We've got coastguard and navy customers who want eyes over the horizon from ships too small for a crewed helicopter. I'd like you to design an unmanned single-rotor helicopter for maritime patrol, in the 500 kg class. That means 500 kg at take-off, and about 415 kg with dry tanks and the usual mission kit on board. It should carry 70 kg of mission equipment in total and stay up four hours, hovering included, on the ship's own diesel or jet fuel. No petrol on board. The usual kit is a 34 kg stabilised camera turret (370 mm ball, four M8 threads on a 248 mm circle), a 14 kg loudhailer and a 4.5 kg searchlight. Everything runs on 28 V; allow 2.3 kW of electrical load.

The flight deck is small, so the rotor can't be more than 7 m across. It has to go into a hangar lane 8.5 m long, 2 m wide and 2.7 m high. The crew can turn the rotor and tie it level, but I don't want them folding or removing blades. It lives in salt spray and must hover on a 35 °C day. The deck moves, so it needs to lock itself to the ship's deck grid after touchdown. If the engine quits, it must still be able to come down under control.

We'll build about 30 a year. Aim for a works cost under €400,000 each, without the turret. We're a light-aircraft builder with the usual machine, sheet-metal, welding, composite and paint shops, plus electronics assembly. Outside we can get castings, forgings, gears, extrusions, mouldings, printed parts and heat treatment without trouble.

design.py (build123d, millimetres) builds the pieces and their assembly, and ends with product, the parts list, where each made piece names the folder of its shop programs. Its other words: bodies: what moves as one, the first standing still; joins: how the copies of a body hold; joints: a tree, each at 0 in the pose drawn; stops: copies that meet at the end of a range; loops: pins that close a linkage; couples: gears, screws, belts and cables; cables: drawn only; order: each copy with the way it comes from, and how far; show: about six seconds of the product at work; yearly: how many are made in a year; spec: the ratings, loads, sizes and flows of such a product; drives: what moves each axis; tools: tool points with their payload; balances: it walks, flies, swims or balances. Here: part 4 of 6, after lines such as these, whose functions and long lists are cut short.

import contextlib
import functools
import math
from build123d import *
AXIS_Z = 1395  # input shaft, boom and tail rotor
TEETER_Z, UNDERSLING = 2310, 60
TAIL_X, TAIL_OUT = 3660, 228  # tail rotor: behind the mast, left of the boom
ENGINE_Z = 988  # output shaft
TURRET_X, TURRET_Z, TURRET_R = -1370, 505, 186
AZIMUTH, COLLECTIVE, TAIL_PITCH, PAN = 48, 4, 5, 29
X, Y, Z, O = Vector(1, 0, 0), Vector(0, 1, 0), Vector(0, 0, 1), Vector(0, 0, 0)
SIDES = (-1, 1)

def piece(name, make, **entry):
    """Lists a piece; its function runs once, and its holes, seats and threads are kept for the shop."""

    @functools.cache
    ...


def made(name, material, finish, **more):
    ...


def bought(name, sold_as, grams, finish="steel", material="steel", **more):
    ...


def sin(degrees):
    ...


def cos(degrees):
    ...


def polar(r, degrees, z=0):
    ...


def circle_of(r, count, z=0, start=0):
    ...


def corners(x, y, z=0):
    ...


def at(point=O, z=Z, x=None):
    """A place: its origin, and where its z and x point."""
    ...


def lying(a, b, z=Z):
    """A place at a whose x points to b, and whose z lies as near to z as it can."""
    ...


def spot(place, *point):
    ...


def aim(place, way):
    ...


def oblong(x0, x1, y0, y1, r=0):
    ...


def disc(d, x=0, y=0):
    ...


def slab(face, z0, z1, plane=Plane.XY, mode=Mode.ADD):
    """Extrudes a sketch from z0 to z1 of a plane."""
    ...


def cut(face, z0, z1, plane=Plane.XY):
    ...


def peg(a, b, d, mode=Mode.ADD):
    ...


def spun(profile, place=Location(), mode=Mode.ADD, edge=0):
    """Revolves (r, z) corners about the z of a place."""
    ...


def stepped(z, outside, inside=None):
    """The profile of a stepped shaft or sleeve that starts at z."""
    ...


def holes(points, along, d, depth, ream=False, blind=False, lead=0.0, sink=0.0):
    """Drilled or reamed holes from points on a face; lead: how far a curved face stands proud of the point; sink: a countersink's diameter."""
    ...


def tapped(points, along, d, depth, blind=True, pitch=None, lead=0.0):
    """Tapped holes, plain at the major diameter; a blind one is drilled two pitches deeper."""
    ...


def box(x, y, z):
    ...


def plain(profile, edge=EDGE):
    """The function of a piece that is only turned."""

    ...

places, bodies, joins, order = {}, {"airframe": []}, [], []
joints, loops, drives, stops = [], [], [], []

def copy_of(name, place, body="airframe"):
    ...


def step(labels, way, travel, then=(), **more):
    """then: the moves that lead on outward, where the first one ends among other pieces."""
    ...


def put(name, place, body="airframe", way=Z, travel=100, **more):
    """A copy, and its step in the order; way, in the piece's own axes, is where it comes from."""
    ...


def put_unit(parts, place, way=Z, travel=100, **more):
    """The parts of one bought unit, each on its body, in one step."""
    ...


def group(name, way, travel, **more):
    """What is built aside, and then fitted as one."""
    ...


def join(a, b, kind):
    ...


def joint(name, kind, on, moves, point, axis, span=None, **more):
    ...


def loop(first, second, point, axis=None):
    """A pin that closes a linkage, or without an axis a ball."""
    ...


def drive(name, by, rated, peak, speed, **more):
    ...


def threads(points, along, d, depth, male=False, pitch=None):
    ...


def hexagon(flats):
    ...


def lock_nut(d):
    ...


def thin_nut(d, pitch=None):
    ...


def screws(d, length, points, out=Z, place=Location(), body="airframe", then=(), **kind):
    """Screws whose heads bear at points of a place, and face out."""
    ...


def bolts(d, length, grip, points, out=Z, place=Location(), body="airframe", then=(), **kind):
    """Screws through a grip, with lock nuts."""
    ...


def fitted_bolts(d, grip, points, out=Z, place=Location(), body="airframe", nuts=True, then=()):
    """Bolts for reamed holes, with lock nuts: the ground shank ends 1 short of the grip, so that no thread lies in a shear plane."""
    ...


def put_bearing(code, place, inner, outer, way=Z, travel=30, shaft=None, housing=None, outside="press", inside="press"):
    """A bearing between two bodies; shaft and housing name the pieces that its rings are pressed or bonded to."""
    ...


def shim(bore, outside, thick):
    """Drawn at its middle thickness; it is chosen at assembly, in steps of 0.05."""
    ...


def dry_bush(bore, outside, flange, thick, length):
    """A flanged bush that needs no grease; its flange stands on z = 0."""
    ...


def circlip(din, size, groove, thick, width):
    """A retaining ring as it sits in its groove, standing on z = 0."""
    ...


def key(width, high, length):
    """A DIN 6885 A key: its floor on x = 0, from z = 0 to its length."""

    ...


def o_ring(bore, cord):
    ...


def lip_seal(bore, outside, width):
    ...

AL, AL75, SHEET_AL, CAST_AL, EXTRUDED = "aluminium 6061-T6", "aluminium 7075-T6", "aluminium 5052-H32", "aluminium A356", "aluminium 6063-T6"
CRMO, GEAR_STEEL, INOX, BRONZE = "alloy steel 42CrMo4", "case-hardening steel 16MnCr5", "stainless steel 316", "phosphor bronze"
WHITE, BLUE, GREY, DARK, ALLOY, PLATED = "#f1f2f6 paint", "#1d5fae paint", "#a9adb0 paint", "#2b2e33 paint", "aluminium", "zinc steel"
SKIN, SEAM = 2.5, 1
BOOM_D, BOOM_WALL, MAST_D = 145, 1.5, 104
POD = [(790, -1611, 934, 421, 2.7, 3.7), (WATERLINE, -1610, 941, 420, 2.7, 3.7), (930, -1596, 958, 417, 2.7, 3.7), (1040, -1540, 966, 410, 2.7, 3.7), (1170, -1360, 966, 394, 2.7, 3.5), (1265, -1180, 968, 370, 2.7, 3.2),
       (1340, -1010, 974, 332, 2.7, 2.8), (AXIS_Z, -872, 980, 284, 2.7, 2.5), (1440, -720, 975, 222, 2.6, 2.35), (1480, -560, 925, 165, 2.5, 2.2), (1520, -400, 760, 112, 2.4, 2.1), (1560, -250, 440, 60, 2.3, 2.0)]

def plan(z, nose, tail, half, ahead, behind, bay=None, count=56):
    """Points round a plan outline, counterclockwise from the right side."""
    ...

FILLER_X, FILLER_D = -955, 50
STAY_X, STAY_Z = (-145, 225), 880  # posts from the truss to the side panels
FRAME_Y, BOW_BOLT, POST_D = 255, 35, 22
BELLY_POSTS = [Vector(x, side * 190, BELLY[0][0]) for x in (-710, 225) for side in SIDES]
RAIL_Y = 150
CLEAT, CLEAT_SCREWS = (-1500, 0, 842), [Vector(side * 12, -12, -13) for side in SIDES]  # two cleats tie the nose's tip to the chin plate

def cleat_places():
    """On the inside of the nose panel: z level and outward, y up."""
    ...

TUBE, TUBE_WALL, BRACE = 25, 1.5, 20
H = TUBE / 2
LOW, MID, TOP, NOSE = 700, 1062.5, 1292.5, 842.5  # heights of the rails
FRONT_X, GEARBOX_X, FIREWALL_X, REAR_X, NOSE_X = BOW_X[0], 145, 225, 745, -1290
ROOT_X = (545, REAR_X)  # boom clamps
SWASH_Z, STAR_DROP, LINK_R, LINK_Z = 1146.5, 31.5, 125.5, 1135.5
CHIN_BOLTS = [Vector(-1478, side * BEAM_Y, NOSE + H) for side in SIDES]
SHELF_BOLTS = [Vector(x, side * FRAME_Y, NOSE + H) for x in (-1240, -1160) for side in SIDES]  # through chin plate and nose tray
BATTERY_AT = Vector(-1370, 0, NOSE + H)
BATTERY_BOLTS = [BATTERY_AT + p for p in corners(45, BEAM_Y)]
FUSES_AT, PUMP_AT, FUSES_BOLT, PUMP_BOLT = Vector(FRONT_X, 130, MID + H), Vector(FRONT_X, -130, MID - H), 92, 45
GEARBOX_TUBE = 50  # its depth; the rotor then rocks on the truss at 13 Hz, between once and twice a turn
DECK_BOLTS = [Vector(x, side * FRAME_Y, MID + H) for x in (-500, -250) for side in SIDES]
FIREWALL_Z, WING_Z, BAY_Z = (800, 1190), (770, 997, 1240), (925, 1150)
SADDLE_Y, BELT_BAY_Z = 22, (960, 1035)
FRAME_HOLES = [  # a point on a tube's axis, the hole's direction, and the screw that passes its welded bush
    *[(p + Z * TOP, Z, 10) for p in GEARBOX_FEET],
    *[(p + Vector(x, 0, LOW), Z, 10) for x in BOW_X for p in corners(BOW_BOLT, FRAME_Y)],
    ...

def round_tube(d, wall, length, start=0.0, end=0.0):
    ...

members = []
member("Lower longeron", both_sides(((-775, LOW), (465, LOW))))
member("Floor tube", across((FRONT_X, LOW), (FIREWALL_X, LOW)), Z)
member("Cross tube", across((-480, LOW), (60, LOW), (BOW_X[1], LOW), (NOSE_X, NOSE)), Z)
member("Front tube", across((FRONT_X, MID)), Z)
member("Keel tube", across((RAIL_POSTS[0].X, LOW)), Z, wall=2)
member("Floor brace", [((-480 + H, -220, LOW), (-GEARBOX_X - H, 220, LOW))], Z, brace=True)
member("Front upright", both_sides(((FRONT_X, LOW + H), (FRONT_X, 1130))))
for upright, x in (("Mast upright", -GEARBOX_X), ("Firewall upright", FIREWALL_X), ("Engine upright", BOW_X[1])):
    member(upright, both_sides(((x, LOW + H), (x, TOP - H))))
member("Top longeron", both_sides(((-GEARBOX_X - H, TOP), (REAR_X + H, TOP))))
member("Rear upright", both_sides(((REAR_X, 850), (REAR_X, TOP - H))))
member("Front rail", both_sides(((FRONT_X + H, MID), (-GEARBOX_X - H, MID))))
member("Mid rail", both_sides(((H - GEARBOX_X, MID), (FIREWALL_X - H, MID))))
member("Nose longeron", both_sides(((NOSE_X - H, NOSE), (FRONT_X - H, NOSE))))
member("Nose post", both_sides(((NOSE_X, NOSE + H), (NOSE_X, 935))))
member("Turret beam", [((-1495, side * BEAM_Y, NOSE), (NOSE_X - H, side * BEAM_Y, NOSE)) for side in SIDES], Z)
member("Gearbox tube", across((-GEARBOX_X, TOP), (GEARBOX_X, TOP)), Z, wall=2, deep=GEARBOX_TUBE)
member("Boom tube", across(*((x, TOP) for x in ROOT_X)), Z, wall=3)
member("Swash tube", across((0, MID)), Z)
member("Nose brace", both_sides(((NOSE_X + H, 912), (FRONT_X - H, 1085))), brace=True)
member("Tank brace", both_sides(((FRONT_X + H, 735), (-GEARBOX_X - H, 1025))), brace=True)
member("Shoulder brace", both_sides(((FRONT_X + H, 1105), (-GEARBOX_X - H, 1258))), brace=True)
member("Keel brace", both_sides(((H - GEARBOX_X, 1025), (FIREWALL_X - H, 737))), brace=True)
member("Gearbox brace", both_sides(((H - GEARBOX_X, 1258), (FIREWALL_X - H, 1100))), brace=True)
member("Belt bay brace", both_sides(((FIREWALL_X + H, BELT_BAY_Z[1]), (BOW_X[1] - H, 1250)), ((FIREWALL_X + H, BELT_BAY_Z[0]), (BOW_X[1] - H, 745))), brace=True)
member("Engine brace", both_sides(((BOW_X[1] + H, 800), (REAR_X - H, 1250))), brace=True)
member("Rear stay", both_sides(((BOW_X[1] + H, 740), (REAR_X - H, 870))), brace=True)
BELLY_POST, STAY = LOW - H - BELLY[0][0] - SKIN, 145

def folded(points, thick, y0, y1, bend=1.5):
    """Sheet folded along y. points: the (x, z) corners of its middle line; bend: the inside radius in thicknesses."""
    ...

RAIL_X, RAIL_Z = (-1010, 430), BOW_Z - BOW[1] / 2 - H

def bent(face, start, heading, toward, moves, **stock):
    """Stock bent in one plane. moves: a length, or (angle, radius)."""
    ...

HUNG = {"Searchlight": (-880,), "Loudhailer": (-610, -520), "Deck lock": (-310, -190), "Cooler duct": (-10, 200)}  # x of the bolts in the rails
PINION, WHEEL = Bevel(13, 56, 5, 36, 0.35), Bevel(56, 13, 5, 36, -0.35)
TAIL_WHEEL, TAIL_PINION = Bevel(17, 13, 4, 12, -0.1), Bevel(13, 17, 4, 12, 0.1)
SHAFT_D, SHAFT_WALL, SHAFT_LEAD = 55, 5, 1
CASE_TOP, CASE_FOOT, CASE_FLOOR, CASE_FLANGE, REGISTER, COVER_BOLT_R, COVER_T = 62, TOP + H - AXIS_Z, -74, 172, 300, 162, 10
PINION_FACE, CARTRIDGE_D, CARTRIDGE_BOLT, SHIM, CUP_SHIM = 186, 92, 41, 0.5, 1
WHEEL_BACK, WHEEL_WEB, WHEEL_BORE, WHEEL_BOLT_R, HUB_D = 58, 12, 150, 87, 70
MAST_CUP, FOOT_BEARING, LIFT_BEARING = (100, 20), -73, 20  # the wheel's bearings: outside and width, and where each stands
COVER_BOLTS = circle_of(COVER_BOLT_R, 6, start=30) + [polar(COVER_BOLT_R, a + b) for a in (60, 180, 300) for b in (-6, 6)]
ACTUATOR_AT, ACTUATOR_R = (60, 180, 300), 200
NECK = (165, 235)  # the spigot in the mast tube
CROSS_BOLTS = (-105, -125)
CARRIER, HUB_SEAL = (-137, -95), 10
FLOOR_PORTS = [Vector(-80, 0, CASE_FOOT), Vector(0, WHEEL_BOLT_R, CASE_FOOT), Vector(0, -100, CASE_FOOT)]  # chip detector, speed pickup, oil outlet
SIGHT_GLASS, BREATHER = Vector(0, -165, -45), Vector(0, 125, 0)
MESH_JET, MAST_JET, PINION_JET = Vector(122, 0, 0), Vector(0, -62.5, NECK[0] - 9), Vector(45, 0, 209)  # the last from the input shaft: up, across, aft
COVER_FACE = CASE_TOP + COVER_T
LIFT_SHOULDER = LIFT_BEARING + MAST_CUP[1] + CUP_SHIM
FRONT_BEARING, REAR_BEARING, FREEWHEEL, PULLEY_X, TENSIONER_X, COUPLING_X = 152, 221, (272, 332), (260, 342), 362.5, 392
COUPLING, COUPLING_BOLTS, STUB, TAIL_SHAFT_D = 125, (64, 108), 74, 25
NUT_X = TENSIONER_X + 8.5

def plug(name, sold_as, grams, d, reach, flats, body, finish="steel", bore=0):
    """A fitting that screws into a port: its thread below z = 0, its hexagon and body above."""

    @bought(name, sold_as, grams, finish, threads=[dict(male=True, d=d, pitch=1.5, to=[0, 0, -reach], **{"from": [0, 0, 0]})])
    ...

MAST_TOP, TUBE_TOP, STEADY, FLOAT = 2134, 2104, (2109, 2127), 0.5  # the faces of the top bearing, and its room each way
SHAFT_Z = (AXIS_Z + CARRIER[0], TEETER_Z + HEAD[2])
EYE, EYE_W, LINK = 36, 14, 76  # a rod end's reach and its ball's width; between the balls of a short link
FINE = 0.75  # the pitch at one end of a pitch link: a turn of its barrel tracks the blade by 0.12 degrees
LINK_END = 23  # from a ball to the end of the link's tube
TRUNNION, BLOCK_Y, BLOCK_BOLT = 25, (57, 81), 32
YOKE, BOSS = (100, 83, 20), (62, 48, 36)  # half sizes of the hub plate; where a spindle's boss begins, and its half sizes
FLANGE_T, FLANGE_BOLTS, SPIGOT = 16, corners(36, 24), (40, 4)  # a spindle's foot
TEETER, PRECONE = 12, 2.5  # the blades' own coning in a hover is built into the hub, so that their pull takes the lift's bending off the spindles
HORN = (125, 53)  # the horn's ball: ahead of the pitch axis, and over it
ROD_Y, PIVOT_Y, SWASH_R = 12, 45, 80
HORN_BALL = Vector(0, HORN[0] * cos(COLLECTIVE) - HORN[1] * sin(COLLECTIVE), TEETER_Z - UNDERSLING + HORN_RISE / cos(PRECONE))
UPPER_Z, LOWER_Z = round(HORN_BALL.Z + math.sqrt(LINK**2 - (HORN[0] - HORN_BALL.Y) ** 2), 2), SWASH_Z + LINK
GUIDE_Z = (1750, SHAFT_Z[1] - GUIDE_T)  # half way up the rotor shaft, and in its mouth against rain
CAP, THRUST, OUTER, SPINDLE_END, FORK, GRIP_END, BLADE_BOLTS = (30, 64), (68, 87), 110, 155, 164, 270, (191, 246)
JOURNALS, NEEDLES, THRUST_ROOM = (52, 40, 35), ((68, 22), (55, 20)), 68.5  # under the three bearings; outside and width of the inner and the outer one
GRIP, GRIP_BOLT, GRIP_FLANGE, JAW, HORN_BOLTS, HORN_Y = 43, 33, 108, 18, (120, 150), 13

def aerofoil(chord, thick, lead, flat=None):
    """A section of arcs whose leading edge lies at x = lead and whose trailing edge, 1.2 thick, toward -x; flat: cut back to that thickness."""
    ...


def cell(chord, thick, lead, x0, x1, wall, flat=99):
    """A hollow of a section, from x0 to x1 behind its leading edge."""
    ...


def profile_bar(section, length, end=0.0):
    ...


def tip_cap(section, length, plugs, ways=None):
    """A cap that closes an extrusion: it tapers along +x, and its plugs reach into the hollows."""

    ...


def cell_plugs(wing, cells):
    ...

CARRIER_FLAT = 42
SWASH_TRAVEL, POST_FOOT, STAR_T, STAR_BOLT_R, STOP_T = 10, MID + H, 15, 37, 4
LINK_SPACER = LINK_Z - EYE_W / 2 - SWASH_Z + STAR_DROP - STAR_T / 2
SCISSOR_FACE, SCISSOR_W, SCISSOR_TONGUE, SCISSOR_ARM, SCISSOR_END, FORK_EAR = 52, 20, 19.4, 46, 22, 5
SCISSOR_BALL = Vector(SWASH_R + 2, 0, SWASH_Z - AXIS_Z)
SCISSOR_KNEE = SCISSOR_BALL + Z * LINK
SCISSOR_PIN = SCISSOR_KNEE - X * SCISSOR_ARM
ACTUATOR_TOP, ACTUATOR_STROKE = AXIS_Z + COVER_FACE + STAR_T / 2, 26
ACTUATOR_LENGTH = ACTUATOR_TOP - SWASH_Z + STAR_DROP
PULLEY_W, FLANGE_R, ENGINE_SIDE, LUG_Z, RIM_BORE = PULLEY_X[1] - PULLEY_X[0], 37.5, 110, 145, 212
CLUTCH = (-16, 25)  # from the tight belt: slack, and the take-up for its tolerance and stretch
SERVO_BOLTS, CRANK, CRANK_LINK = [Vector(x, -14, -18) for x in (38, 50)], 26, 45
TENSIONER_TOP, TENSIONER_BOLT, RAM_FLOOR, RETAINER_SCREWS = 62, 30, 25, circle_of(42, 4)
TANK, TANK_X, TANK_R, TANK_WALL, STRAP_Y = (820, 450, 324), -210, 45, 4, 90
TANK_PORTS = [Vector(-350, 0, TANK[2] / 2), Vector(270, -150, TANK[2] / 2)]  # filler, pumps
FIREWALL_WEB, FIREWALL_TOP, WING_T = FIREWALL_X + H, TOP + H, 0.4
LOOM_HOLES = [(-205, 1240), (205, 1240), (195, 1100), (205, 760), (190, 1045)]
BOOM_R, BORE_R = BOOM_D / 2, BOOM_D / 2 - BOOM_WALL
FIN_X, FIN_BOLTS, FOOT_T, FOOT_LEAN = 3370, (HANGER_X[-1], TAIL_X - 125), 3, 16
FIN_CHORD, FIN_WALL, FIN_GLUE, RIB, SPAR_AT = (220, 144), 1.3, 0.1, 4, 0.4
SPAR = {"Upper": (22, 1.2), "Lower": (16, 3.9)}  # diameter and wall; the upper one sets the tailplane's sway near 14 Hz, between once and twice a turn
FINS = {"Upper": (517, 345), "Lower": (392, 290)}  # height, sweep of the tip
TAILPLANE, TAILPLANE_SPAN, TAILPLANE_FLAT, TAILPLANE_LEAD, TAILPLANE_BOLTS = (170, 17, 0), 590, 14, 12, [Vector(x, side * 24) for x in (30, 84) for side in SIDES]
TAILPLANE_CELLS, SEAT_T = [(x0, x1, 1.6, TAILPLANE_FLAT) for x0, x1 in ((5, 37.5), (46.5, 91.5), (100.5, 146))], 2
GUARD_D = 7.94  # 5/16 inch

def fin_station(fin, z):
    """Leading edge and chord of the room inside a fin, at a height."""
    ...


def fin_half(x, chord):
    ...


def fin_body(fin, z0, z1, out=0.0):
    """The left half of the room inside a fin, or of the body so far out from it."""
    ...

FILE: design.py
def fin_pieces(fin):
    high, sweep = FINS[fin]
    spar = [Vector(lead + SPAR_AT * chord, 0, z) for z in (RIB, high - RIB) for lead, chord in [fin_station(fin, z)]]
    run = spar[1] - spar[0]
    lean = round(math.degrees(math.atan2(run.X, run.Z)), 3)

    @made(f"{fin} fin left", "ASA", BLUE)
    def make_fin_left():
        with BuildPart() as skin:
            add(fin_body(fin, 0.3, high - 0.3, FIN_WALL))
            add(fin_body(fin, -1, high + 1), mode=Mode.SUBTRACT)
            add(box((-20, 600), (-FIN_GLUE, 20), (-5, 600)), mode=Mode.SUBTRACT)
        return skin.part

    @made(f"{fin} fin right", "ASA", BLUE)
    def make_fin_right():
        with BuildPart() as skin:
            add(mirror(make_fin_left(), Plane.XZ, mode=Mode.PRIVATE))
        return skin.part

    def rib(z):
        (l0, c0), (l1, c1) = fin_station(fin, z), fin_station(fin, z + RIB)
        line = [Vector(x, min(fin_half(x - l0, c0), fin_half(x - l1, c1)) - 0.15) for x in (l1 + 3 + (l0 + 0.88 * c0 - l1 - 3) * (k / 8) ** 1.5 for k in range(9))]
        other = [Vector(p.X, -p.Y) for p in line]
        slab(Face(Wire([Edge.make_spline(line), Edge.make_line(line[-1], other[-1]), Edge.make_spline(other), Edge.make_line(other[0], line[0])])), z, z + RIB)

    @made(f"{fin} root rib", CRMO, BLUE)
    def make_root_rib():
        with BuildPart() as part:
            rib(0)
        return part.part

    @made(f"{fin} tip rib", CRMO, BLUE)
    def make_tip_rib():
        with BuildPart() as part:
            rib(high - RIB)
            if fin == "Lower":
                cut(oblong(spar[1].X - 5.2, spar[1].X + 5.2 + RIB * run.X / run.Z, -4.3, 4.3, 4.3), high - RIB, high)
        return part.part

    @made(f"{fin} fin spar", CRMO, BLUE)
    def make_fin_spar():
        with BuildPart() as tube:
            round_tube(*SPAR[fin], run.length, lean, lean)
        return tube.part

    return spar, lean


SPARS = {fin: fin_pieces(fin) for fin in FINS}


@made("Fin foot", CRMO, BLUE)
def make_fin_foot():
    """About the boom's axis, along y; its wings take their screws outside the fin."""
    r, lean = BOOM_R + FOOT_T / 2, FOOT_LEAN
    corner = Vector(r * math.tan(math.radians(lean / 2)), r)
    end = corner + polar(corner.X + 9, -lean)
    with BuildPart() as foot:
        folded([(-end.X, end.Y), (-corner.X, r), (corner.X, r), (end.X, end.Y)], FOOT_T, 0, FIN_BOLTS[1] - FIN_X + 30, 2)
        for out in (Vector(side * sin(lean), 0, cos(lean)) for side in SIDES):
            holes([out * (BOOM_R + FOOT_T) + Y * (x - FIN_X) for x in FIN_BOLTS], -out, 5.5, FOOT_T)
    return foot.part


@made("Tailplane seat", CRMO, BLUE)
def make_tailplane_seat():
    first, last = TAILPLANE_BOLTS[0], TAILPLANE_BOLTS[-1]
    with BuildPart() as plate:
        slab(oblong(first.X - 8, last.X + 8, first.Y - 8, last.Y + 8, 8), 0, SEAT_T)
        holes(TAILPLANE_BOLTS, Z, 5.5, SEAT_T)
    return plate.part


@made("Tailplane", EXTRUDED, WHITE)
def make_tailplane():
    with BuildPart() as wing:
        profile_bar(aerofoil(*TAILPLANE, TAILPLANE_FLAT) - [cell(*TAILPLANE, *c) for c in TAILPLANE_CELLS], TAILPLANE_SPAN)
        holes([(TAILPLANE_SPAN / 2 + p.Y, -TAILPLANE_LEAD - p.X, TAILPLANE_FLAT / 2) for p in TAILPLANE_BOLTS], -Z, 5.5, TAILPLANE_FLAT)
    return wing.part


made("Tailplane tip", "PA12", WHITE)(tip_cap(lambda: aerofoil(170, TAILPLANE_FLAT, 0), 15, cell_plugs(TAILPLANE, TAILPLANE_CELLS[:2])))


@made("Tail guard", "stainless spring steel 301", "stainless steel")
def make_tail_guard():
    """It enters the lower fin's spar along -x."""
    with BuildPart() as guard:
        bent(disc(GUARD_D), X * -90, X, Y, [170, (90 - SPARS["Lower"][1], 380), 90], d=GUARD_D)
    return guard.part


# ================================================================ turret
CHIN_T, DAMPER, DAMPER_TOP, DAMPER_R, TURRET_BAND = 4, 22, 12, 124, 118
TURRET_TOP = NOSE - H - CHIN_T - DAMPER - TURRET_Z
DAMPERS = circle_of(DAMPER_R, 4, start=22.5)
STOP_AT, MASTER_AT = Vector(-1425, 195, 0), Vector(-1350, 215, 0)
TURRET = "stabilised camera turret 370, day and thermal cameras, direct-drive motors with encoders, slip ring, 28 V 150 W"


@made("Chin plate", SHEET_AL, WHITE)
def make_chin_plate():
    z, nose, tail, half, ahead, behind = POD[1]
    edge = [Vector(p.X, p.Y) for p in plan(z, nose + 5, tail, half - 5, ahead, behind, count=112) if p.X < -1060]
    with BuildPart() as plate:
        slab(Face(Wire([Edge.make_spline(edge), Edge.make_line(edge[-1], edge[0])])) - oblong(-1190, -1000, -232, 232, 30), 0, CHIN_T)
        holes([(p.X, p.Y, CHIN_T) for p in CHIN_BOLTS + SHELF_BOLTS], -Z, 6.6, CHIN_T)
        holes([(p.X, p.Y, CHIN_T) for place in cleat_places() for p in (spot(place, *q) for q in CLEAT_SCREWS)], -Z, 5.5, CHIN_T)
        holes([p + Vector(TURRET_X, 0, CHIN_T) for p in DAMPERS], -Z, 18, CHIN_T)
        holes([(TURRET_X, 0, CHIN_T)], -Z, 40, CHIN_T)
        tapped([STOP_AT, MASTER_AT], Z, 20, CHIN_T, blind=False, pitch=1.5)
    return plate.part


# The turret's weight presses on rubber over the chin plate, and its screws and their washers hold it if the rubber fails. It bounces at 46 Hz, clear of the blades' 19
bought("Turret damper", "centre-bonded mount 28, 700 N/mm, with steel sleeve and snubbing washer", 35, "black rubber", "steel")(plain(stepped(-DAMPER, [(12, 0), (17.7, CHIN_T), (28, CHIN_T + DAMPER_TOP)], [(8.4, CHIN_T + DAMPER_TOP)])))
bought("Rebound ring", "rubber rebound ring 12 x 28 x 22", 14, "black rubber", "rubber CR")(plain(stepped(-DAMPER, [(28, 0)], [(12, 0)])))


@bought("Turret base", TURRET, 7000, "#dfe0e0 paint", "aluminium", threads=threads([p + Z * TURRET_TOP for p in DAMPERS], -Z, 8, 12))
def make_turret_base():
    """About the ball's centre, like the turret's other parts."""
    with BuildPart() as base:
        spun([(0, TURRET_TOP + 14), (16, TURRET_TOP + 14), (16, TURRET_TOP), (142, TURRET_TOP, 2), (142, TURRET_TOP - 12, 2), (110, TURRET_TOP - 12), (110, TURRET_TOP - 62), (60.05, TURRET_TOP - 62), (60.05, TURRET_TOP - 30), (0, TURRET_TOP - 30)])
        for p in DAMPERS:
            peg(p + Z * TURRET_TOP, p + Z * (TURRET_TOP - 12), 8, Mode.SUBTRACT)
    return base.part


@bought("Turret yoke", TURRET, 9000, "#dfe0e0 paint", "aluminium")
def make_turret_yoke():
    with BuildPart() as yoke:
        Sphere(TURRET_R, rotation=(90, 0, 0))
        spun([(0, 60), (134, 60), (134, 128), (116, 175), (112, TURRET_TOP - 63), (60, TURRET_TOP - 63), (60, TURRET_TOP - 30), (0, TURRET_TOP - 30)])
        add(turret_band(1.5), mode=Mode.SUBTRACT)
        peg(Y * -(TURRET_BAND + 16), Y * (TURRET_BAND + 16), 60.1, Mode.SUBTRACT)
    return yoke.part


def turret_band(gap=0.0):
    with BuildPart() as band:
        Sphere(TURRET_R + gap, rotation=(90, 0, 0))
        slab(oblong(-200, 200, -TURRET_BAND - gap, TURRET_BAND + gap), -200, 200, mode=Mode.INTERSECT)
    return band.part


WINDOWS = [("Large window", 84, 20, 0), ("Large window", 84, -20, 0), ("Small window", 36, -10, -24), ("Small window", 36, -32, 22)]  # diameter, elevation, bearing


def window_place(d, up, round_by):
    out = Vector(-cos(up) * cos(round_by), -cos(up) * sin(round_by), sin(up))
    return at(out * (math.sqrt(TURRET_R**2 - d * d / 4) - 8), out)


@bought("Turret ball", TURRET, 18000, "#dfe0e0 paint", "aluminium")
def make_turret_ball():
    with BuildPart() as part:
        add(turret_band())
        peg(Y * -(TURRET_BAND + 16), Y * (TURRET_BAND + 16), 60)
        for _, d, up, round_by in WINDOWS:
            cut(disc(d), 0, 30, Plane(window_place(d, up, round_by)))
    return part.part


bought("Large window", TURRET, 90, "#14181c plastic", "glass")(plain(stepped(0, [(84, 6)])))
bought("Small window", TURRET, 15, "#14181c plastic", "glass")(plain(stepped(0, [(36, 6)])))
plug("Stop button", "latching emergency stop button, one opening and one closing contact, IP67, M20 x 1.5", 70, 20, 30, 27, [(20, 12), (36, 22)], "#c0281e plastic")
plug("Master switch", "battery master key switch 28 V 300 A, IP67, neck M20 x 1.5", 260, 20, 20, 46, [(44, 40)], "black plastic")


@bought("Filler cap", "fuel filler neck 50 with cap", 240, "#c9c0b4 paint", "aluminium")
def make_filler_cap():
    with BuildPart() as cap:
        spun([(0, -30), (19, -30), (19, -10), (FILLER_D / 2 - 0.1, -8), (FILLER_D / 2 - 0.1, 0), (44, 0), (44, 14), (38, 28), (22, 36), (0, 38)])
    return cap.part


# ================================================================ belly equipment: it hangs under the rails, x from its first bolts
def hanger_plate(name, thick=5):
    xs = [x - HUNG[name][0] for x in HUNG[name]]
    slab(oblong(xs[0] - 22, xs[-1] + 22, -RAIL_Y - H, RAIL_Y + H, 8) - [disc(6.6, x, side * RAIL_Y) for x in xs for side in SIDES], -thick, 0)


@bought("Searchlight", "LED searchlight 28 V 120 W with bracket", 4500, "#7d1420 paint", "aluminium")
def make_searchlight():
    with BuildPart() as lamp:
        hanger_plate("Searchlight")
        spun([(0, -106), (54, -106), (54, -112), (62, -112), (62, 60), (56, 66), (56, 122), (40, 136), (0, 136)], at(Z * -32, X))
    return lamp.part


@bought("Loudhailer", "long-range loudhailer 28 V 200 W with bracket", 14000, GREY, "aluminium")
def make_loudhailer():
    with BuildPart() as horn:
        hanger_plate("Loudhailer")
        slab(oblong(-22, 112, -40, 40, 10), -40, -5)
        spun([(0, -20), (45, -20), (112, -42), (124, -42), (128, -34), (128, 70), (100, 110), (60, 135), (0, 135)], at(Z * -146, X))
    return horn.part


@bought("Deck lock", "electric deck lock 28 V 120 W, probe stowed", 12000, GREY, "stainless steel")
def make_deck_lock():
    with BuildPart() as lock:
        hanger_plate("Deck lock")
        spun([(0, -5), (104, -5), (112, -40), (112, -130), (92, -180), (48, -205), (24, -205), (24, -235), (14, -250), (0, -250)], Pos(60, 0, 0))
        peg((60, -90, -140), (60, -135, -140), 56)
    return lock.part


DUCT, DUCT_X = (124, 104), (-35, 235)  # half width, depth
COOLER_BOLTS = [Vector(x, side * 60, RAIL_Z - H - DUCT[1] + 1.5) for x in (170, 215) for side in SIDES]


@made("Cooler duct", SHEET_AL, DARK)
def make_cooler_duct():
    """x across the aircraft, y forward."""
    half, deep = DUCT
    with BuildPart() as duct:
        folded([(-RAIL_Y - H, -0.75), (-half, -0.75), (-half, 0.75 - deep), (half, 0.75 - deep), (half, -0.75), (RAIL_Y + H, -0.75)], 1.5, -DUCT_X[1], -DUCT_X[0])
        holes([(side * RAIL_Y, -x, 0) for x in HUNG["Cooler duct"] for side in SIDES], -Z, 7, 1.5)
        holes([(p.Y, -p.X, -deep) for p in COOLER_BOLTS], Z, 6.6, 1.5)
    return duct.part


@bought("Oil cooler", "oil cooler 235 x 150 x 70 with fan 28 V 60 W", 2900, "#1c1e22 paint", "aluminium", threads=threads([(p.X, p.Y, 0) for p in COOLER_BOLTS], Z, 6, 12))
def make_oil_cooler():
    with BuildPart() as cooler:
        slab(oblong(155, 230, -118, 118, 6), 0, 160)
        peg((60, 0, 80), (155, 0, 80), 150)
        for side in SIDES:
            peg((230, side * 95, 22), (262, side * 95, 22), 24)
        for p in COOLER_BOLTS:
            peg((p.X, p.Y, 0), (p.X, p.Y, 12), 6, Mode.SUBTRACT)
    return cooler.part


# ================================================================ avionics
SHELF_Z, DECK_Z = NOSE + H, MID + H
UNITS = {  # where each stands, its size, what it is and its grams
    "Flight computer": ((-1190, -118, SHELF_Z), (150, 150, 130), "duplex flight computer with air data, 28 V 40 W", 4200),
    "Data link": ((-1190, 118, SHELF_Z), (150, 150, 150), "C-band and UHF data link radio, 28 V 120 W", 5200),
    "Inertial unit": ((-275, 130, DECK_Z), (90, 120, 100), "inertial and satellite navigation unit, 28 V 15 W", 2400),
    "Servo controller": ((-430, 130, DECK_Z), (150, 120, 110), "duplex servo drive for five actuators, a supply for each lane, 28 V 600 W", 3800),
}
BOX_AT, BOX, BOX_T = Vector(-372, -88, DECK_Z + 3), (280, 190, 60), 1.5
BOX_BOLTS, LID_FEET = corners(124, 30), corners(90, BOX[1] / 2 + 14)
BOARD, BOARD_T, BOARD_R, BOARD_X, STANDOFF = (100, 140), 1.6, 3, (-56, 56), 8
BOARD_HOLES = [Vector(side * 45, y) for side in SIDES for y in (-65, 0, 65)]
# Small plugs, as their boards' layouts give them: y runs to the left of the aircraft
PLUGS = {"feed": (-34, 0), "12 V": (22, -58), "link out": (22, 58), "link in": (-14, 63), "bus": (16, -62), "stop button": (-13, -62.5), "engine": (27, 63), "CAN": (-24, -42.5), "sensors": (-42, 55.5)}
GLANDS = [Vector(side * BOX[0] / 2, y, 40) for side in SIDES for y in range(-78, 53, 26)]


def feet(name):
    return [Vector(0, side * (UNITS[name][1][1] / 2 + 9), 0) for side in SIDES]


def avionics(name):
    _, (long, wide, high), sold_as, grams = UNITS[name]

    @bought(name, sold_as, grams, DARK, "aluminium")
    def make_unit():
        with BuildPart() as unit:
            slab(oblong(-long / 2, long / 2, -wide / 2 - 18, wide / 2 + 18, 5) - [disc(5.5, p.X, p.Y) for p in feet(name)], 0, 4)
            slab(oblong(-long / 2, long / 2, -wide / 2, wide / 2, 6), 4, high)
            for y in (-wide / 4, wide / 4):  # sockets
                peg((0, y, high), (0, y, high + 14), 24)
        return unit.part


BATTERY = (180, 266, 210)
TERMINALS = [Vector(20, side * (BATTERY[1] / 2 + 14), 150) for side in SIDES]  # minus, plus


@bought("Battery", "lithium battery 25.6 V 50 Ah with 250 A fuse, protection, charge limiter and thermistor", 14000, DARK, "aluminium")
def make_battery():
    x, y = BATTERY[0] / 2, BATTERY[1] / 2
    with BuildPart() as battery:
        slab(oblong(-x, x, -y - 18, y + 18, 5) - [disc(6.6, p.X - BATTERY_AT.X, p.Y) for p in BATTERY_BOLTS], 0, 4)
        slab(oblong(-x, x, -y, y, 6), 4, BATTERY[2])
        peg(*TERMINALS, 24)
    return battery.part


FUSE_WAYS = [Vector(x, y, 68) for x in (-18, 18) for y in range(-65, 66, 26)]  # its glands

@bought("Fuse block", "sealed fuse box 28 V 300 A with bus bar and earth bar, fuses 125 A, 6 x 30 A, 10 A and 3 A", 900, "black plastic", "PA6-GF30")
def make_fuse_block():
    with BuildPart() as block:
        slab(oblong(-H, H, -FUSES_BOLT - 10, FUSES_BOLT + 10, 5) - [disc(6.6, 0, side * FUSES_BOLT) for side in SIDES], 0, 4)
        slab(oblong(-36, 36, -82, 82, 6), 4, FUSE_WAYS[0].Z - 8)
        for p in FUSE_WAYS:
            peg(p, p - Z * 8, 18)
    return block.part


def tray_nuts(z):
    """The clinch nuts under the tray at a height."""
    pads = [Vector(*where[:2]) + p for name, (where, *_) in UNITS.items() if where[2] == z for p in feet(name)]
    return pads + [Vector(BOX_AT.X, BOX_AT.Y) + p for p in BOX_BOLTS + LID_FEET if z == DECK_Z]


def tray(x0, x1, fixings, z, ways=()):
    """A tray across two rails, with its edges turned up; x along the aircraft."""

    def make():
        with BuildPart() as sheet:
            folded([(x0, 24), (x0, 1.5), (x1, 1.5), (x1, 24)], 3, -FRAME_Y - H, FRAME_Y + H)
            holes([(p.X, p.Y, 3) for p in fixings], -Z, 6.6, 3)
            holes([p + Z * 3 for p in tray_nuts(z)], -Z, 6.4, 3)
            holes([p + Z * 3 for p in ways], -Z, 20, 3)
        return sheet.part

    return make


for unit in UNITS:
    avionics(unit)
piece("Clinch nut M5", plain(stepped(-0.9, [(6.4, 0), (8.7, 2)], [(5, 2)]), 0), bought="CLINCH M5", finish="zinc steel")
made("Nose tray", SHEET_AL, ALLOY)(tray(-1274, -1106, SHELF_BOLTS, SHELF_Z, [DAMPERS[0] + X * TURRET_X]))  # with a way for one of the turret's screws
made("Deck tray", SHEET_AL, ALLOY)(tray(-535, -222, DECK_BOLTS, DECK_Z))


@made("Electrics box", SHEET_AL, ALLOY)
def make_electrics_box():
    x, y, t = BOX[0] / 2 - BOX_T / 2, BOX[1] / 2, BOX_T
    with BuildPart() as base:
        folded([(-x, BOX[2]), (-x, t / 2), (x, t / 2), (x, BOX[2])], t, -y, y)
        holes([p + Z * t for p in BOX_BOLTS], -Z, 5.5, t)
        holes([p + X * cx + Z * t for cx in BOARD_X for p in BOARD_HOLES], -Z, 4.2, t)
        for p in GLANDS:
            holes([p], (-p.X, 0, 0), 16.3, t)
    return base.part


@made("Electrics lid", SHEET_AL, ALLOY)
def make_electrics_lid():
    """x across the aircraft."""
    x, t = BOX[1] / 2 + 1 + BOX_T / 2, BOX_T
    with BuildPart() as lid:
        folded([(-x - 22, t / 2), (-x, t / 2), (-x, BOX[2] + 0.8 + t / 2), (x, BOX[2] + 0.8 + t / 2), (x, t / 2), (x + 22, t / 2)], t, -BOX[0] / 2, BOX[0] / 2)
        holes([(p.Y, p.X, t) for p in LID_FEET], -Z, 6, t)
    return lid.part


def bare_board():
    with BuildPart() as board:
        slab(oblong(-BOARD[0] / 2, BOARD[0] / 2, -BOARD[1] / 2, BOARD[1] / 2, BOARD_R) - [disc(3.2, p.X, p.Y) for p in BOARD_HOLES], 0, BOARD_T)
    return board.part


made("Power board", "FR4", "green")(bare_board)
made("Health board", "FR4", "green")(bare_board)
piece("Standoff M3", plain(stepped(0, [(4.2, STANDOFF)], [(3, STANDOFF)]), 0), bought=f"STANDOFF M3x{STANDOFF}")


def make_gland():
    with BuildPart() as gland:
        spun([(4.5, -8), (8, -8), (8, 0), (9.5, 0), (9.5, 3.5), (7.6, 3.5), (7.6, 5.5), (10.6, 5.5), (10.6, 19), (7.6, 25), (4.5, 25)])
        slab(hexagon(19) - disc(9), 0, 3.5)
    return gland.part


piece("Cable gland", make_gland, bought="GLAND M16", finish="black plastic")


@bought("Gland nut", "gland lock nut M16 x 1.5", 3, "black plastic", "PA6", threads=threads([O], Z, 16, 5, pitch=1.5))
def make_gland_nut():
    with BuildPart() as nut:
        slab(hexagon(22) - disc(16), 0, 5)
    return nut.part


# ================================================================ building the aircraft
APEX, ROTOR = Pos(0, 0, AXIS_Z), Rot(0, 0, AZIMUTH)
GEAR_RATIO, TAIL_RATIO = WHEEL.teeth / PINION.teeth, TAIL_WHEEL.teeth / TAIL_PINION.teeth
SHAFT_LINE = at(Z * AXIS_Z, X, Z)
INPUT = SHAFT_LINE * Rot(0, 0, AZIMUTH * GEAR_RATIO)
TAIL = at((TAIL_X, 0, AXIS_Z), -Y, X)
TAIL_ROTOR = TAIL * Rot(0, 0, 4 * 360 / TAIL_PINION.teeth - (90 + AZIMUTH * GEAR_RATIO) * TAIL_RATIO)
ENGINE_AT, TURRET_AT = Pos(0, 0, ENGINE_Z), Pos(TURRET_X, 0, TURRET_Z)
tubes = []


def up(z):
    return Pos(0, 0, z)


def off_axis(point, a, b):
    """How far a point lies from the line between a and b."""
    return (a + (b - a) * min(max((point - a).dot(b - a) / (b - a).dot(b - a), 0), 1) - point).length


def weld_truss():
    meet = lambda m, n: any(off_axis(p, *other[2:]) < H + 0.1 for one, other in ((m, n), (n, m)) for p in one[2:])
    tube_at = lambda point: next(label for label, tube in tubes if off_axis(point, *tube[2:]) < 0.1)
    waiting = list(members)
    while waiting:
        tube = next(m for m in waiting if not tubes or any(meet(m, n) for _, n in tubes))
        waiting.remove(tube)
        name, place, a, b = tube
        in_side = abs(a.Y) == FRAME_Y
        step([label := copy_of(name, place)], Y * a.Y if in_side else Z, 40 if in_side else TOP + 40 - a.Z)
        joins.extend([label, other, "weld"] for other, n in tubes if meet(tube, n))
        tubes.append((label, tube))
    for point, way, d in FRAME_HOLES:
        name = "Frame nut M6" if point + Z * H in BATTERY_BOLTS else {(LOW, 10): "Frame nut", (TOP, 10): "Gearbox bush"}.get((point.Z, d), f"Frame bush M{d}")
        long = GEARBOX_TUBE if name == "Gearbox bush" else TUBE
        bush = put(name, at(point, way) * up(H - long / 2), way=-Z if name == "Frame nut" else Z, travel=long + 5)
        join(bush, tube_at(point), "weld")
    for side in SIDES:
        gusset = put("Gearbox gusset", at((GEARBOX_X, side * (FRAME_Y - H), TOP - H), Y * side, X * -side), travel=30)
        joins.extend([gusset, tube_at(Vector(GEARBOX_X, y, TOP)), "weld"] for y in (0, side * FRAME_Y))


def link_end(kind, centre, toward, axis, body, pin_body):
    """A rod end and its jam nut, screwed into a link's tube."""
    place = lying(centre, toward, axis)
    put(thin_nut(6, FINE if "fine" in kind else None), place * at(X * LINK_END, -X), body, travel=20)
    step([copy_of(kind, place, body), copy_of(f"{kind} {'ball' if 'Rod' in kind else 'sleeve'}", at(centre, axis), pin_body)], aim(place, -X), 20)


def link(body, tube, first, second, way, travel, then=()):
    """Each end: its kind, its centre, the axis of its screw, and the body which that screw is on."""
    with group(body, way, travel, then=then):
        put(tube, lying(first[1], second[1], first[2]) * Pos(LINK_END, 0, 0), body)
        for (kind, centre, axis, pin_body), other in ((first, second), (second, first)):
            link_end(kind, centre, other[1], axis, body, pin_body)


def put_hinge(tongue, place, body, fork):
    """A needle bearing pressed into a tongue; a fork clamps its inner ring."""
    join(put_unit([("Hinge bearing", body), ("Hinge bearing sleeve", fork)], place, travel=25)[0], tongue, "press")


def fit_tank():
    for side in SIDES:
        stay(STAY_X[0], side, 0)
    belly_posts(BELLY_POSTS[:2])
    put("Swash post", up(POST_FOOT), travel=300)
    screws(10, 35, [Z * (MID - H)], -Z)
    place = Pos(TANK_X, 0, LOW + H + TANK[2] / 2)
    tank = put("Fuel tank", place, way=X, travel=1400)
    for side in SIDES:
        join(put("Tank strap", place * Pos(0, side * STRAP_Y, 0), way=None, in_place="threaded"), tank, "tie")  # its ratchet draws it tight
    for name, port in zip(("Tank neck", "Fuel pump module"), TANK_PORTS):
        join(put(name, place * Pos(port), travel=600), tank, "snap")  # the lip of its rubber grommet
    belly_posts(BELLY_POSTS[2:])
    wall = at(X * FIREWALL_WEB, X, Y)
    with group("firewall", Z, 600):
        put("Firewall", wall)
        for x, y in LOOM_HOLES:
            put("Loom grommet", wall * Pos(x, y, 0), travel=10)
    for side in SIDES:
        bolts(6, 35, TUBE + 0.8, [(FIREWALL_X, side * (FRAME_Y - H - 0.8), z) for z in FIREWALL_Z], Y * -side)
        stay(STAY_X[1], side, 0.8)
    for x in ROOT_X:
        put("Root saddle", at((x, 0, AXIS_Z), X, -Y), way=-Y)
        screws(8, 35, [(x, side * SADDLE_Y, TOP - H) for side in SIDES], -Z)


def belly_posts(points):
    for p in points:
        put("Belly post", Pos(p + Z * SKIN), way=-Z, travel=20)
    screws(8, 40, [(p.X, p.Y, LOW + H) for p in points])


def stay(x, side, packing):
    place = at((x, side * (FRAME_Y + H), STAY_Z), Y * side)
    bar = put("Panel stay", place, travel=20)
    screws(6, 35, [(x, side * (FRAME_Y - H - packing), STAY_Z)], Y * -side, then=[Y * -side * 110, Z * 500] if packing else ())
    join(put("Panel pad", place * up(STAY), travel=10), bar, "glue")


def fit_swashplate():
    centre, ring = up(SWASH_Z), ROTOR * up(SWASH_Z)
    with group("swashplate", Z, 80, then=[X * -1500]):
        put("Swash hub", centre, "swash star")
        put_unit([("Swash ball race", "swash star"), ("Swash ball", "swash ball")], centre, travel=40)
        put(circlip(472, 47, 49.5, 1.75, 4.4), centre * up(9), "swash star", travel=20)
        with group("swash ring", Z, 40):
            put("Swash ring", ring, "swash ring")
            put_bearing("6012", centre * up(-9), "swash star", "swash ring")
            put(circlip(472, 95, 98.5, 3, 6), ring * up(9), "swash ring", travel=20)
        put(circlip(471, 60, 57, 2, 5.8), centre * up(9), "swash star", travel=20)
        put("Swash star", centre * up(-STAR_DROP), "swash star", -Z, 20)
        screws(5, 25, circle_of(STAR_BOLT_R, 6, -STAR_DROP - STAR_T / 2, 30), -Z, centre, "swash star")
    top = SWASH_Z + 14 + SWASH_TRAVEL
    put("Stop washer", up(top), travel=20)
    screws(6, 12, [Z * (top + STOP_T)])
    inner, outer = (Vector(-LINK_R, y, LINK_Z) for y in (0, -FRAME_Y))
    put("Link spacer", Pos(inner) * up(-EYE_W / 2 - LINK_SPACER), "swash star", travel=20)
    link("anti-rotation link", "Anti-rotation link", ("Rod end M6", outer, X, "airframe"), ("Rod end M6", inner, Z, "swash star"), X, 10, [Y * -320])
    screws(6, 35, [inner + Z * EYE_W / 2], body="swash star")
    bolts(6, 50, EYE_W + TUBE, [outer + X * EYE_W / 2], X)
    joint("swash lift", "slide", "airframe", "swash ball", Z * SWASH_Z, Z)
    joint("swash tilt", "ball", "swash ball", "swash star", Z * SWASH_Z, Z)
    joint("anti-rotation link", "ball", "airframe", "anti-rotation link", outer, Y)
    loop("anti-rotation link", "swash star", inner)
    for side in SIDES:  # both faces of its bearing
        loop("swash ring", "swash star", Z * (SWASH_Z + side * 9), Z)


def build_gearbox():
    shaft = APEX * ROTOR
    put("Gearbox case", APEX)
    put(shim(80, MAST_CUP[0], CUP_SHIM), APEX * up(FOOT_BEARING - CUP_SHIM), travel=150)
    put_bearing("32914", APEX * up(FOOT_BEARING), "rotor", "airframe", Z, 150, "Wheel hub-1", "Gearbox case-1")
    with group("wheel", Z, 220):  # a tube through the seal's empty bore backs the cone while the hub is pressed in
        put("Wheel hub", shaft, "rotor")
        put(o_ring(SHAFT_D - 1, 2.5), shaft * up(HUB_SEAL), "rotor", travel=40)
        put("Bevel wheel", shaft * at(O, -Z, X), "rotor", Z, 130)
        screws(10, 25, circle_of(WHEEL_BOLT_R, 8, -WHEEL_BACK), -Z, shaft, "rotor")
    with group("pinion", X, 100):
        put("Pinion cartridge", SHAFT_LINE)
        put_bearing("32008", INPUT * up(FRONT_BEARING), "input shaft", "airframe", -Z, 30, "Input pinion-1", "Pinion cartridge-1")
        put("Input pinion", INPUT, "input shaft", -Z, 330)  # a tube through the cartridge backs the cone
        put("Cartridge shim", SHAFT_LINE * up(PINION_FACE), way=-Z, travel=90)
        put(o_ring(87, 3), SHAFT_LINE * up(PINION_FACE - 10), way=-Z, travel=80)
        put("Bearing spacer", INPUT * up(FRONT_BEARING + 19), "input shaft", travel=310)
        put(shim(40, 50, SHIM), INPUT * up(REAR_BEARING - SHIM), "input shaft", travel=260)
        put_bearing("32008", INPUT * up(REAR_BEARING), "input shaft", "airframe", Z, 260, housing="Pinion cartridge-1")
        put(o_ring(39, 2), INPUT * up(REAR_BEARING + 20.5), "input shaft", travel=240)
        put("Seal sleeve", INPUT * up(REAR_BEARING + 19), "input shaft", travel=240)
        join(put(lip_seal(48, 68, 10), SHAFT_LINE * up(REAR_BEARING + 26), travel=240), "Pinion cartridge-1", "press")
        put("Oil jet", SHAFT_LINE * at(PINION_JET, X), travel=40)
    screws(8, 25, corners(CARTRIDGE_BOLT, CARTRIDGE_BOLT, PINION_FACE + 10), Z, SHAFT_LINE)
    with group("cover", Z, 130):
        put("Gearbox cover", APEX)
        put(o_ring(295, 3), APEX * up(CASE_TOP - 5), way=-Z, travel=110)
        put(shim(80, MAST_CUP[0], CUP_SHIM), APEX * up(LIFT_SHOULDER - CUP_SHIM), way=-Z, travel=30)
        put_bearing("32914", APEX * up(LIFT_BEARING), "rotor", "airframe", -Z, 30, "Wheel hub-1", "Gearbox cover-1")
    screws(6, 25, [p + Z * COVER_FACE for p in COVER_BOLTS[:6]], Z, APEX)
    join(put(lip_seal(HUB_D, 90, 10), APEX * up(CASE_FOOT), way=-Z, travel=70), "Gearbox case-1", "press")  # over a fitting sleeve, which keeps its lip off the hub's cross holes
    for a in ACTUATOR_AT:
        put("Actuator bracket", APEX * Rot(0, 0, a) * up(COVER_FACE), travel=30)
    screws(6, 40, [p + Z * (COVER_FACE + STAR_T) for p in COVER_BOLTS[6:]], Z, APEX)
    floor = zip(("Chip detector", "Speed pickup", "Oil outlet"), FLOOR_PORTS, [-Z] * 3)
    for name, port, out in (*floor, ("Sight glass", SIGHT_GLASS, -Y), ("Breather", BREATHER + Z * COVER_FACE, Z), ("Oil jet", MESH_JET + Z * COVER_FACE, Z), ("Oil jet", MAST_JET, -Y)):
        put(name, APEX * at(port, out), travel=20)
    put("Mast tube", at(Z * (AXIS_Z + NECK[0]), Y, Z), way=X)
    for p in circle_of(1, 6, start=30):
        screws(6, 12, [p * MAST_D / 2 + Z * (NECK[0] + 35)], p, APEX, button=True)
    put("Mast bearing housing", up(TUBE_TOP), travel=50)
    for p in circle_of(1, 4, start=45):
        screws(5, 10, [p * MAST_D / 2 + Z * (TUBE_TOP - 18)], p, button=True)
    put_bearing("6011", up(STEADY[0]), "rotor", "airframe", Z, 30, "Rotor shaft-1", inside="glue")
    put(circlip(472, 90, 93.5, 3, 6), up(STEADY[1] + FLOAT), travel=20)
    tube = put("Rotor shaft", ROTOR * at(Z * SHAFT_Z[0], Y, Z), "rotor", X, 900)
    for z in GUIDE_Z:
        join(put("Rod guide", ROTOR * up(z), "rotor", travel=SHAFT_Z[1] + 10 - z), tube, "glue")
    put("Rocker carrier", shaft * up(CARRIER[0]), "rotor", -Z, 50)
    fitted_bolts(10, CARRIER_FLAT + SCISSOR_FACE, [(-CARRIER_FLAT, 0, z) for z in CROSS_BOLTS], -X, shaft, "rotor", nuts=False)
    sleeve = put("Mast sleeve", up(MAST_TOP - 2), "rotor", travel=220)
    join(put("Teeter bumper", Location(), "rotor", travel=140), sleeve, "glue")
    joint("main rotor", "hinge", "airframe", "rotor", Z * AXIS_Z, Z)
    joint("input shaft", "hinge", "airframe", "input shaft", (REAR_BEARING, 0, AXIS_Z), X)


def fit_clutch():
    put(key(12, 8, 50), INPUT * Pos(15, 0, FREEWHEEL[0] + 4), "input shaft", X, 20)
    with group("upper pulley", X, 220):
        put("Upper pulley", INPUT * up(PULLEY_X[0]), "upper pulley")
        with group("freewheel", X, 80):
            rings = put_unit([("Freewheel outer", "upper pulley"), ("Freewheel inner", "input shaft")], INPUT * up(FREEWHEEL[0]))
            put(key(10, 8, 50), INPUT * Pos(37, 0, FREEWHEEL[0] + 5), "upper pulley", X, 10)
        put(circlip(472, 80, 83.5, 2.5, 7), INPUT * Rot(0, 0, 180) * up(FREEWHEEL[1]), "upper pulley", travel=20)
    joint("freewheel", "hinge", "input shaft", "upper pulley", (sum(FREEWHEEL) / 2, 0, AXIS_Z), X, holds_by=rings)
    put("Pulley spacer", INPUT * up(FREEWHEEL[1]), "input shaft", travel=150)
    head = at((TENSIONER_X, 0, AXIS_Z), X, Y)
    with group("tensioner head", X, 130):
        put("Tensioner head", head, "tensioner")
        put_bearing("6207", head * up(-8.5), "input shaft", "tensioner")
        put("Bearing retainer", head * up(8.5), "tensioner", travel=10)
        screws(4, 10, RETAINER_SCREWS, Z, head * up(10), "tensioner")
    put("Shaft nut", INPUT * up(NUT_X), "input shaft", travel=110)
    put("Flexible coupling", INPUT * up(COUPLING_X), "input shaft", travel=90)
    fitted_bolts(6, 34, [(0, 17, COUPLING_X + COUPLING_BOLTS[0])], Y, INPUT, "input shaft")
    pin = Vector(TENSIONER_X, 0, ENGINE_Z + LUG_Z)
    step(unit := [copy_of("Tensioner case", head, "tensioner"), copy_of("Tensioner ram", at(pin, X, Y), "tensioner ram")], -Z, 40)
    screws(8, 25, [(side * TENSIONER_BOLT, -TENSIONER_TOP - 10, -1.5) for side in SIDES], -Y, head, "tensioner")
    joint("tensioner pin", "hinge", "engine", "tensioner ram", pin, X)
    joint("belt clutch", "slide", "tensioner ram", "tensioner", pin + Z * 140, Z, list(CLUTCH))
    loop("tensioner", "input shaft", head.position, X)
    drive("belt clutch", unit, 5000, 6000, 0.6, brake=True)


def blade_frame(k, pitch=COLLECTIVE):
    """x along a main blade, y toward its leading edge."""
    return ROTOR * Rot(0, 0, 180 * k) * up(TEETER_Z - UNDERSLING) * Rot(0, -PRECONE, 0) * Rot(pitch, 0, 0)


def build_head():
    pin, hub = ROTOR * up(TEETER_Z), ROTOR * up(TEETER_Z - UNDERSLING)
    put("Mast head", pin * at(O, -Y, X), "rotor")
    for side in SIDES:
        with group(f"teeter block {side}", aim(pin, Y * side), 40):
            block = put("Teeter block", pin * at(Y * side * BLOCK_Y[0], Y * side, X * -side), "hub")
            join(put(dry_bush(TRUNNION, 28, 35, 1.5, 21.5), pin * at(Y * side * (BLOCK_Y[0] - 1.5), Y * side), "hub", -Z, 30), block, "press")
    with group("hub", -Z, 40):
        plate = put("Hub plate", hub, "hub")
        for side in SIDES:
            join(put("Dowel 10x24", hub * Pos(0, side * sum(BLOCK_Y) / 2, YOKE[2] - 12), "hub", travel=20), plate, "press")
    screws(10, 55, corners(BLOCK_BOLT, sum(BLOCK_Y) / 2, -YOKE[2]), -Z, hub, "hub")
    joint("teeter", "hinge", "rotor", "hub", pin.position, aim(pin, Y), [-TEETER, TEETER], holds_by="load")
    stops.extend({"joint": "teeter", "at": side * TEETER, "between": [plate, "Teeter bumper-1"]} for side in SIDES)


def fit_grips():
    for k in range(2):
        grip = f"blade {k + 1}"
        fixed, turning = (blade_frame(k, pitch) * at(X * YOKE[0], X, Y) for pitch in (0, COLLECTIVE))
        put("Blade spindle", fixed, "hub", travel=20)
        screws(12, 40, FLANGE_BOLTS, Z, fixed * up(FLANGE_T), "hub")
        with group(f"grip cap {k + 1}", aim(fixed, Z), 140):
            cap = put("Grip cap", turning, grip)
            join(put("Bearing RNA4909", turning * up(CAP[0]), grip, -Z, 30), cap, "press")
        put_bearing("81208", fixed * up(THRUST[0]), "hub", grip, travel=100)
        put("Thrust collar", fixed * up(THRUST[1]), "hub", travel=80)
        put_bearing("NA4907", fixed * up(OUTER), "hub", grip, travel=50)
        put("Spindle washer", fixed * up(OUTER + NEEDLES[1][1]), "hub", travel=30)
        put("Shaft nut", fixed * up(OUTER + NEEDLES[1][1] + 3), "hub", travel=30)
        put("Blade grip", turning, grip, travel=100)
        screws(10, 65, corners(GRIP_BOLT, GRIP_BOLT, GRIP_FLANGE), Z, turning, grip)
        put("Pitch horn", blade_frame(k) * up(HORN[1]), grip, travel=60)
        screws(8, 35, [(HORN_Y, HORN[1] + 10, z) for z in HORN_BOLTS], Y, turning, grip)
        joint(f"blade pitch {k + 1}", "hinge", "hub", grip, spot(turning, 0, 0, THRUST[0]), aim(turning, Z))


def fit_controls(k):
    """The rod inside the shaft, its two rockers and the pitch link, for one blade."""
    side, rod, pitch_link = ROTOR * Rot(0, 0, 180 * k), f"control rod {k + 1}", f"pitch link {k + 1}"
    upper, lower, axis = f"upper rocker {k + 1}", f"lower rocker {k + 1}", aim(side, X)
    top, foot, tip, horn = spot(side, 0, ROD_Y, UPPER_Z), spot(side, 0, ROD_Y, LOWER_Z), spot(side, 0, HORN[0], UPPER_Z), spot(side, *HORN_BALL)
    put("Control rod", lying(top, foot, axis) * Pos(LINK_END, 0, 0), rod, -X, 1150)
    link_end("Pivot eye M6", top, foot, axis, rod, upper)
    link_end("Pivot eye M6", foot, top, axis, rod, lower)
    for name, body, z, face, out in (("Upper rocker", upper, UPPER_Z, SHAFT_Z[1], Z), ("Lower rocker", lower, LOWER_Z, SHAFT_Z[0], -Z)):
        pivot = side * at((0, PIVOT_Y, z), X, Y)
        put(thin_nut(8), side * at((0, PIVOT_Y, face), out), "rotor", travel=20)
        put_unit([("Pivot eye M8", "rotor"), ("Pivot eye M8 sleeve", body)], side * at((0, PIVOT_Y, z), X, -out), -X, 30)
        put(name, pivot * up(EYE_W / 2), body, Z, 20)
        put(name, pivot * up(-EYE_W / 2 - 3), body, -Z, 20)
        bolts(6, 30, EYE_W + 6, [(x, 0, EYE_W / 2 + 3) for x in (ROD_Y - PIVOT_Y, 0)], Z, pivot, body)
        joint(body, "hinge", "rotor", body, pivot.position, axis)
    along = aim(blade_frame(k), X)
    link(pitch_link, "Pitch barrel", ("Rod end M6", tip, axis, upper), ("Rod end M6 fine", horn, along, f"blade {k + 1}"), aim(side, Y), 40)
    bolts(6, 30, EYE_W + 6, [tip + axis * (EYE_W / 2 + 3)], axis, body=upper)
    screws(6, 30, [horn - along * EYE_W / 2], -along, body=f"blade {k + 1}")
    joint(rod, "hinge", lower, rod, foot, axis)
    joint(pitch_link, "ball", upper, pitch_link, tip, Z)
    loop(rod, upper, top, axis)
    loop(pitch_link, f"blade {k + 1}", horn)


def fit_scissor_bracket():
    """It goes onto the ends of the shaft's cross bolts, under their nuts."""
    shaft = APEX * ROTOR
    with group("scissor bracket", aim(ROTOR, X), 30):
        put_hinge(put("Scissor bracket", shaft * at(O, -Y, X), "rotor"), shaft * at(SCISSOR_PIN, Y), "rotor", "scissor arm")
    for z in CROSS_BOLTS:
        put(lock_nut(10), shaft * at((SCISSOR_FACE, 0, z), X), "rotor", travel=18)


def fit_scissors():
    pin, knee, ball = (spot(APEX * ROTOR, *p) for p in (SCISSOR_PIN, SCISSOR_KNEE, SCISSOR_BALL))
    out, axis = aim(ROTOR, X), aim(ROTOR, Y)
    put("Scissor arm", at(pin, Z, out), "scissor arm", X, 50, then=[Y * 400])
    with group("scissor link", out, 45, then=[Z * 45, Y * 400]):
        put_hinge(put("Scissor link", lying(knee, ball, axis), "scissor link"), at(knee, axis), "scissor link", "scissor arm")
        put(thin_nut(8), at(ball + Z * SCISSOR_END, -Z, axis), "scissor link", travel=20)
        put_unit([("Rod end M8", "scissor link"), ("Rod end M8 ball", "swash ring")], lying(ball, knee, out), -X, 30)
    fitted_bolts(6, SCISSOR_W + 2 * FORK_EAR, [p - axis * (SCISSOR_W / 2 + FORK_EAR) for p in (pin, knee)], -axis, body="scissor arm", then=[X * 55, Y * 400])
    screws(8, 35, [ball + out * 9], out, body="swash ring", then=[Z * 45, Y * 400])
    joint("scissor arm", "hinge", "rotor", "scissor arm", pin, axis)
    joint("scissor link", "hinge", "scissor arm", "scissor link", knee, axis)
    joint("swash ring", "ball", "scissor link", "swash ring", ball, Z)


def fit_actuators():
    for k in range(2):
        side, body, lower = ROTOR * Rot(0, 0, 180 * k), f"swash link {k + 1}", f"lower rocker {k + 1}"
        top, foot, axis, out = spot(side, 0, SWASH_R, LOWER_Z), spot(side, 0, SWASH_R, SWASH_Z), aim(side, X), aim(side, Y)
        link(body, "Link barrel", ("Rod end M6", top, axis, lower), ("Rod end M6", foot, out, "swash ring"), out, 30, [Z * 15, Y * -90, X * -1500] if k else [X * -1500])
        bolts(6, 30, EYE_W + 6, [top + axis * (EYE_W / 2 + 3)], axis, body=lower)
        screws(6, 30, [foot + out * EYE_W / 2], out, body="swash ring", then=[Z * 15, Y * -110, X * -1500] if k else [])
        joint(body, "ball", lower, body, top, Z)
        loop(body, "swash ring", foot)
    fit_scissors()
    for k, a in enumerate(ACTUATOR_AT, 1):
        out, case, ram = polar(1, a), f"actuator {k}", f"actuator ram {k}"
        top, foot = polar(ACTUATOR_R, a, ACTUATOR_TOP), polar(ACTUATOR_R, a, ACTUATOR_TOP - ACTUATOR_LENGTH)
        unit = [copy_of("Actuator case", at(top, out if a < 270 else -out, -Z), case), copy_of("Actuator ram", at(foot, out, Z), ram)]
        step([*unit, copy_of("Actuator ball", at(top, out)), copy_of("Actuator ball", at(foot, out), "swash star")], out, 15, [Z * 400])
        screws(8, 35, [top + out * 9], out)
        screws(8, 35, [foot + out * 9], out, body="swash star")
        joint(f"actuator eye {k}", "ball", "airframe", case, top, Z)
        # The controller mixes the three strokes, and keeps the swashplate within its stops and 8 degrees of cyclic pitch
        joint(case, "slide", case, ram, top - Z * 220, Z, [-ACTUATOR_STROKE, ACTUATOR_STROKE])
        loop(ram, "swash star", foot)
        drive(case, unit, 1500, 2500, 60)


def fit_servo(name, place, on, bolt):
    """A servo with its crank, on two screws of a length."""
    with group(name, aim(place, -Y), 60):
        step(unit := [copy_of("Servo case", place, on), copy_of("Servo output", place, name)], None, 0)
        put("Servo crank", place, name, travel=20)
        screws(3, 8, [(x, 0, 10) for x in (-7, 7)], Z, place, name)
    screws(4, bolt, SERVO_BOLTS, -Y, place, on)
    drive(name, unit, 16, 28, 120)
    return spot(place, 0, -CRANK, 10)
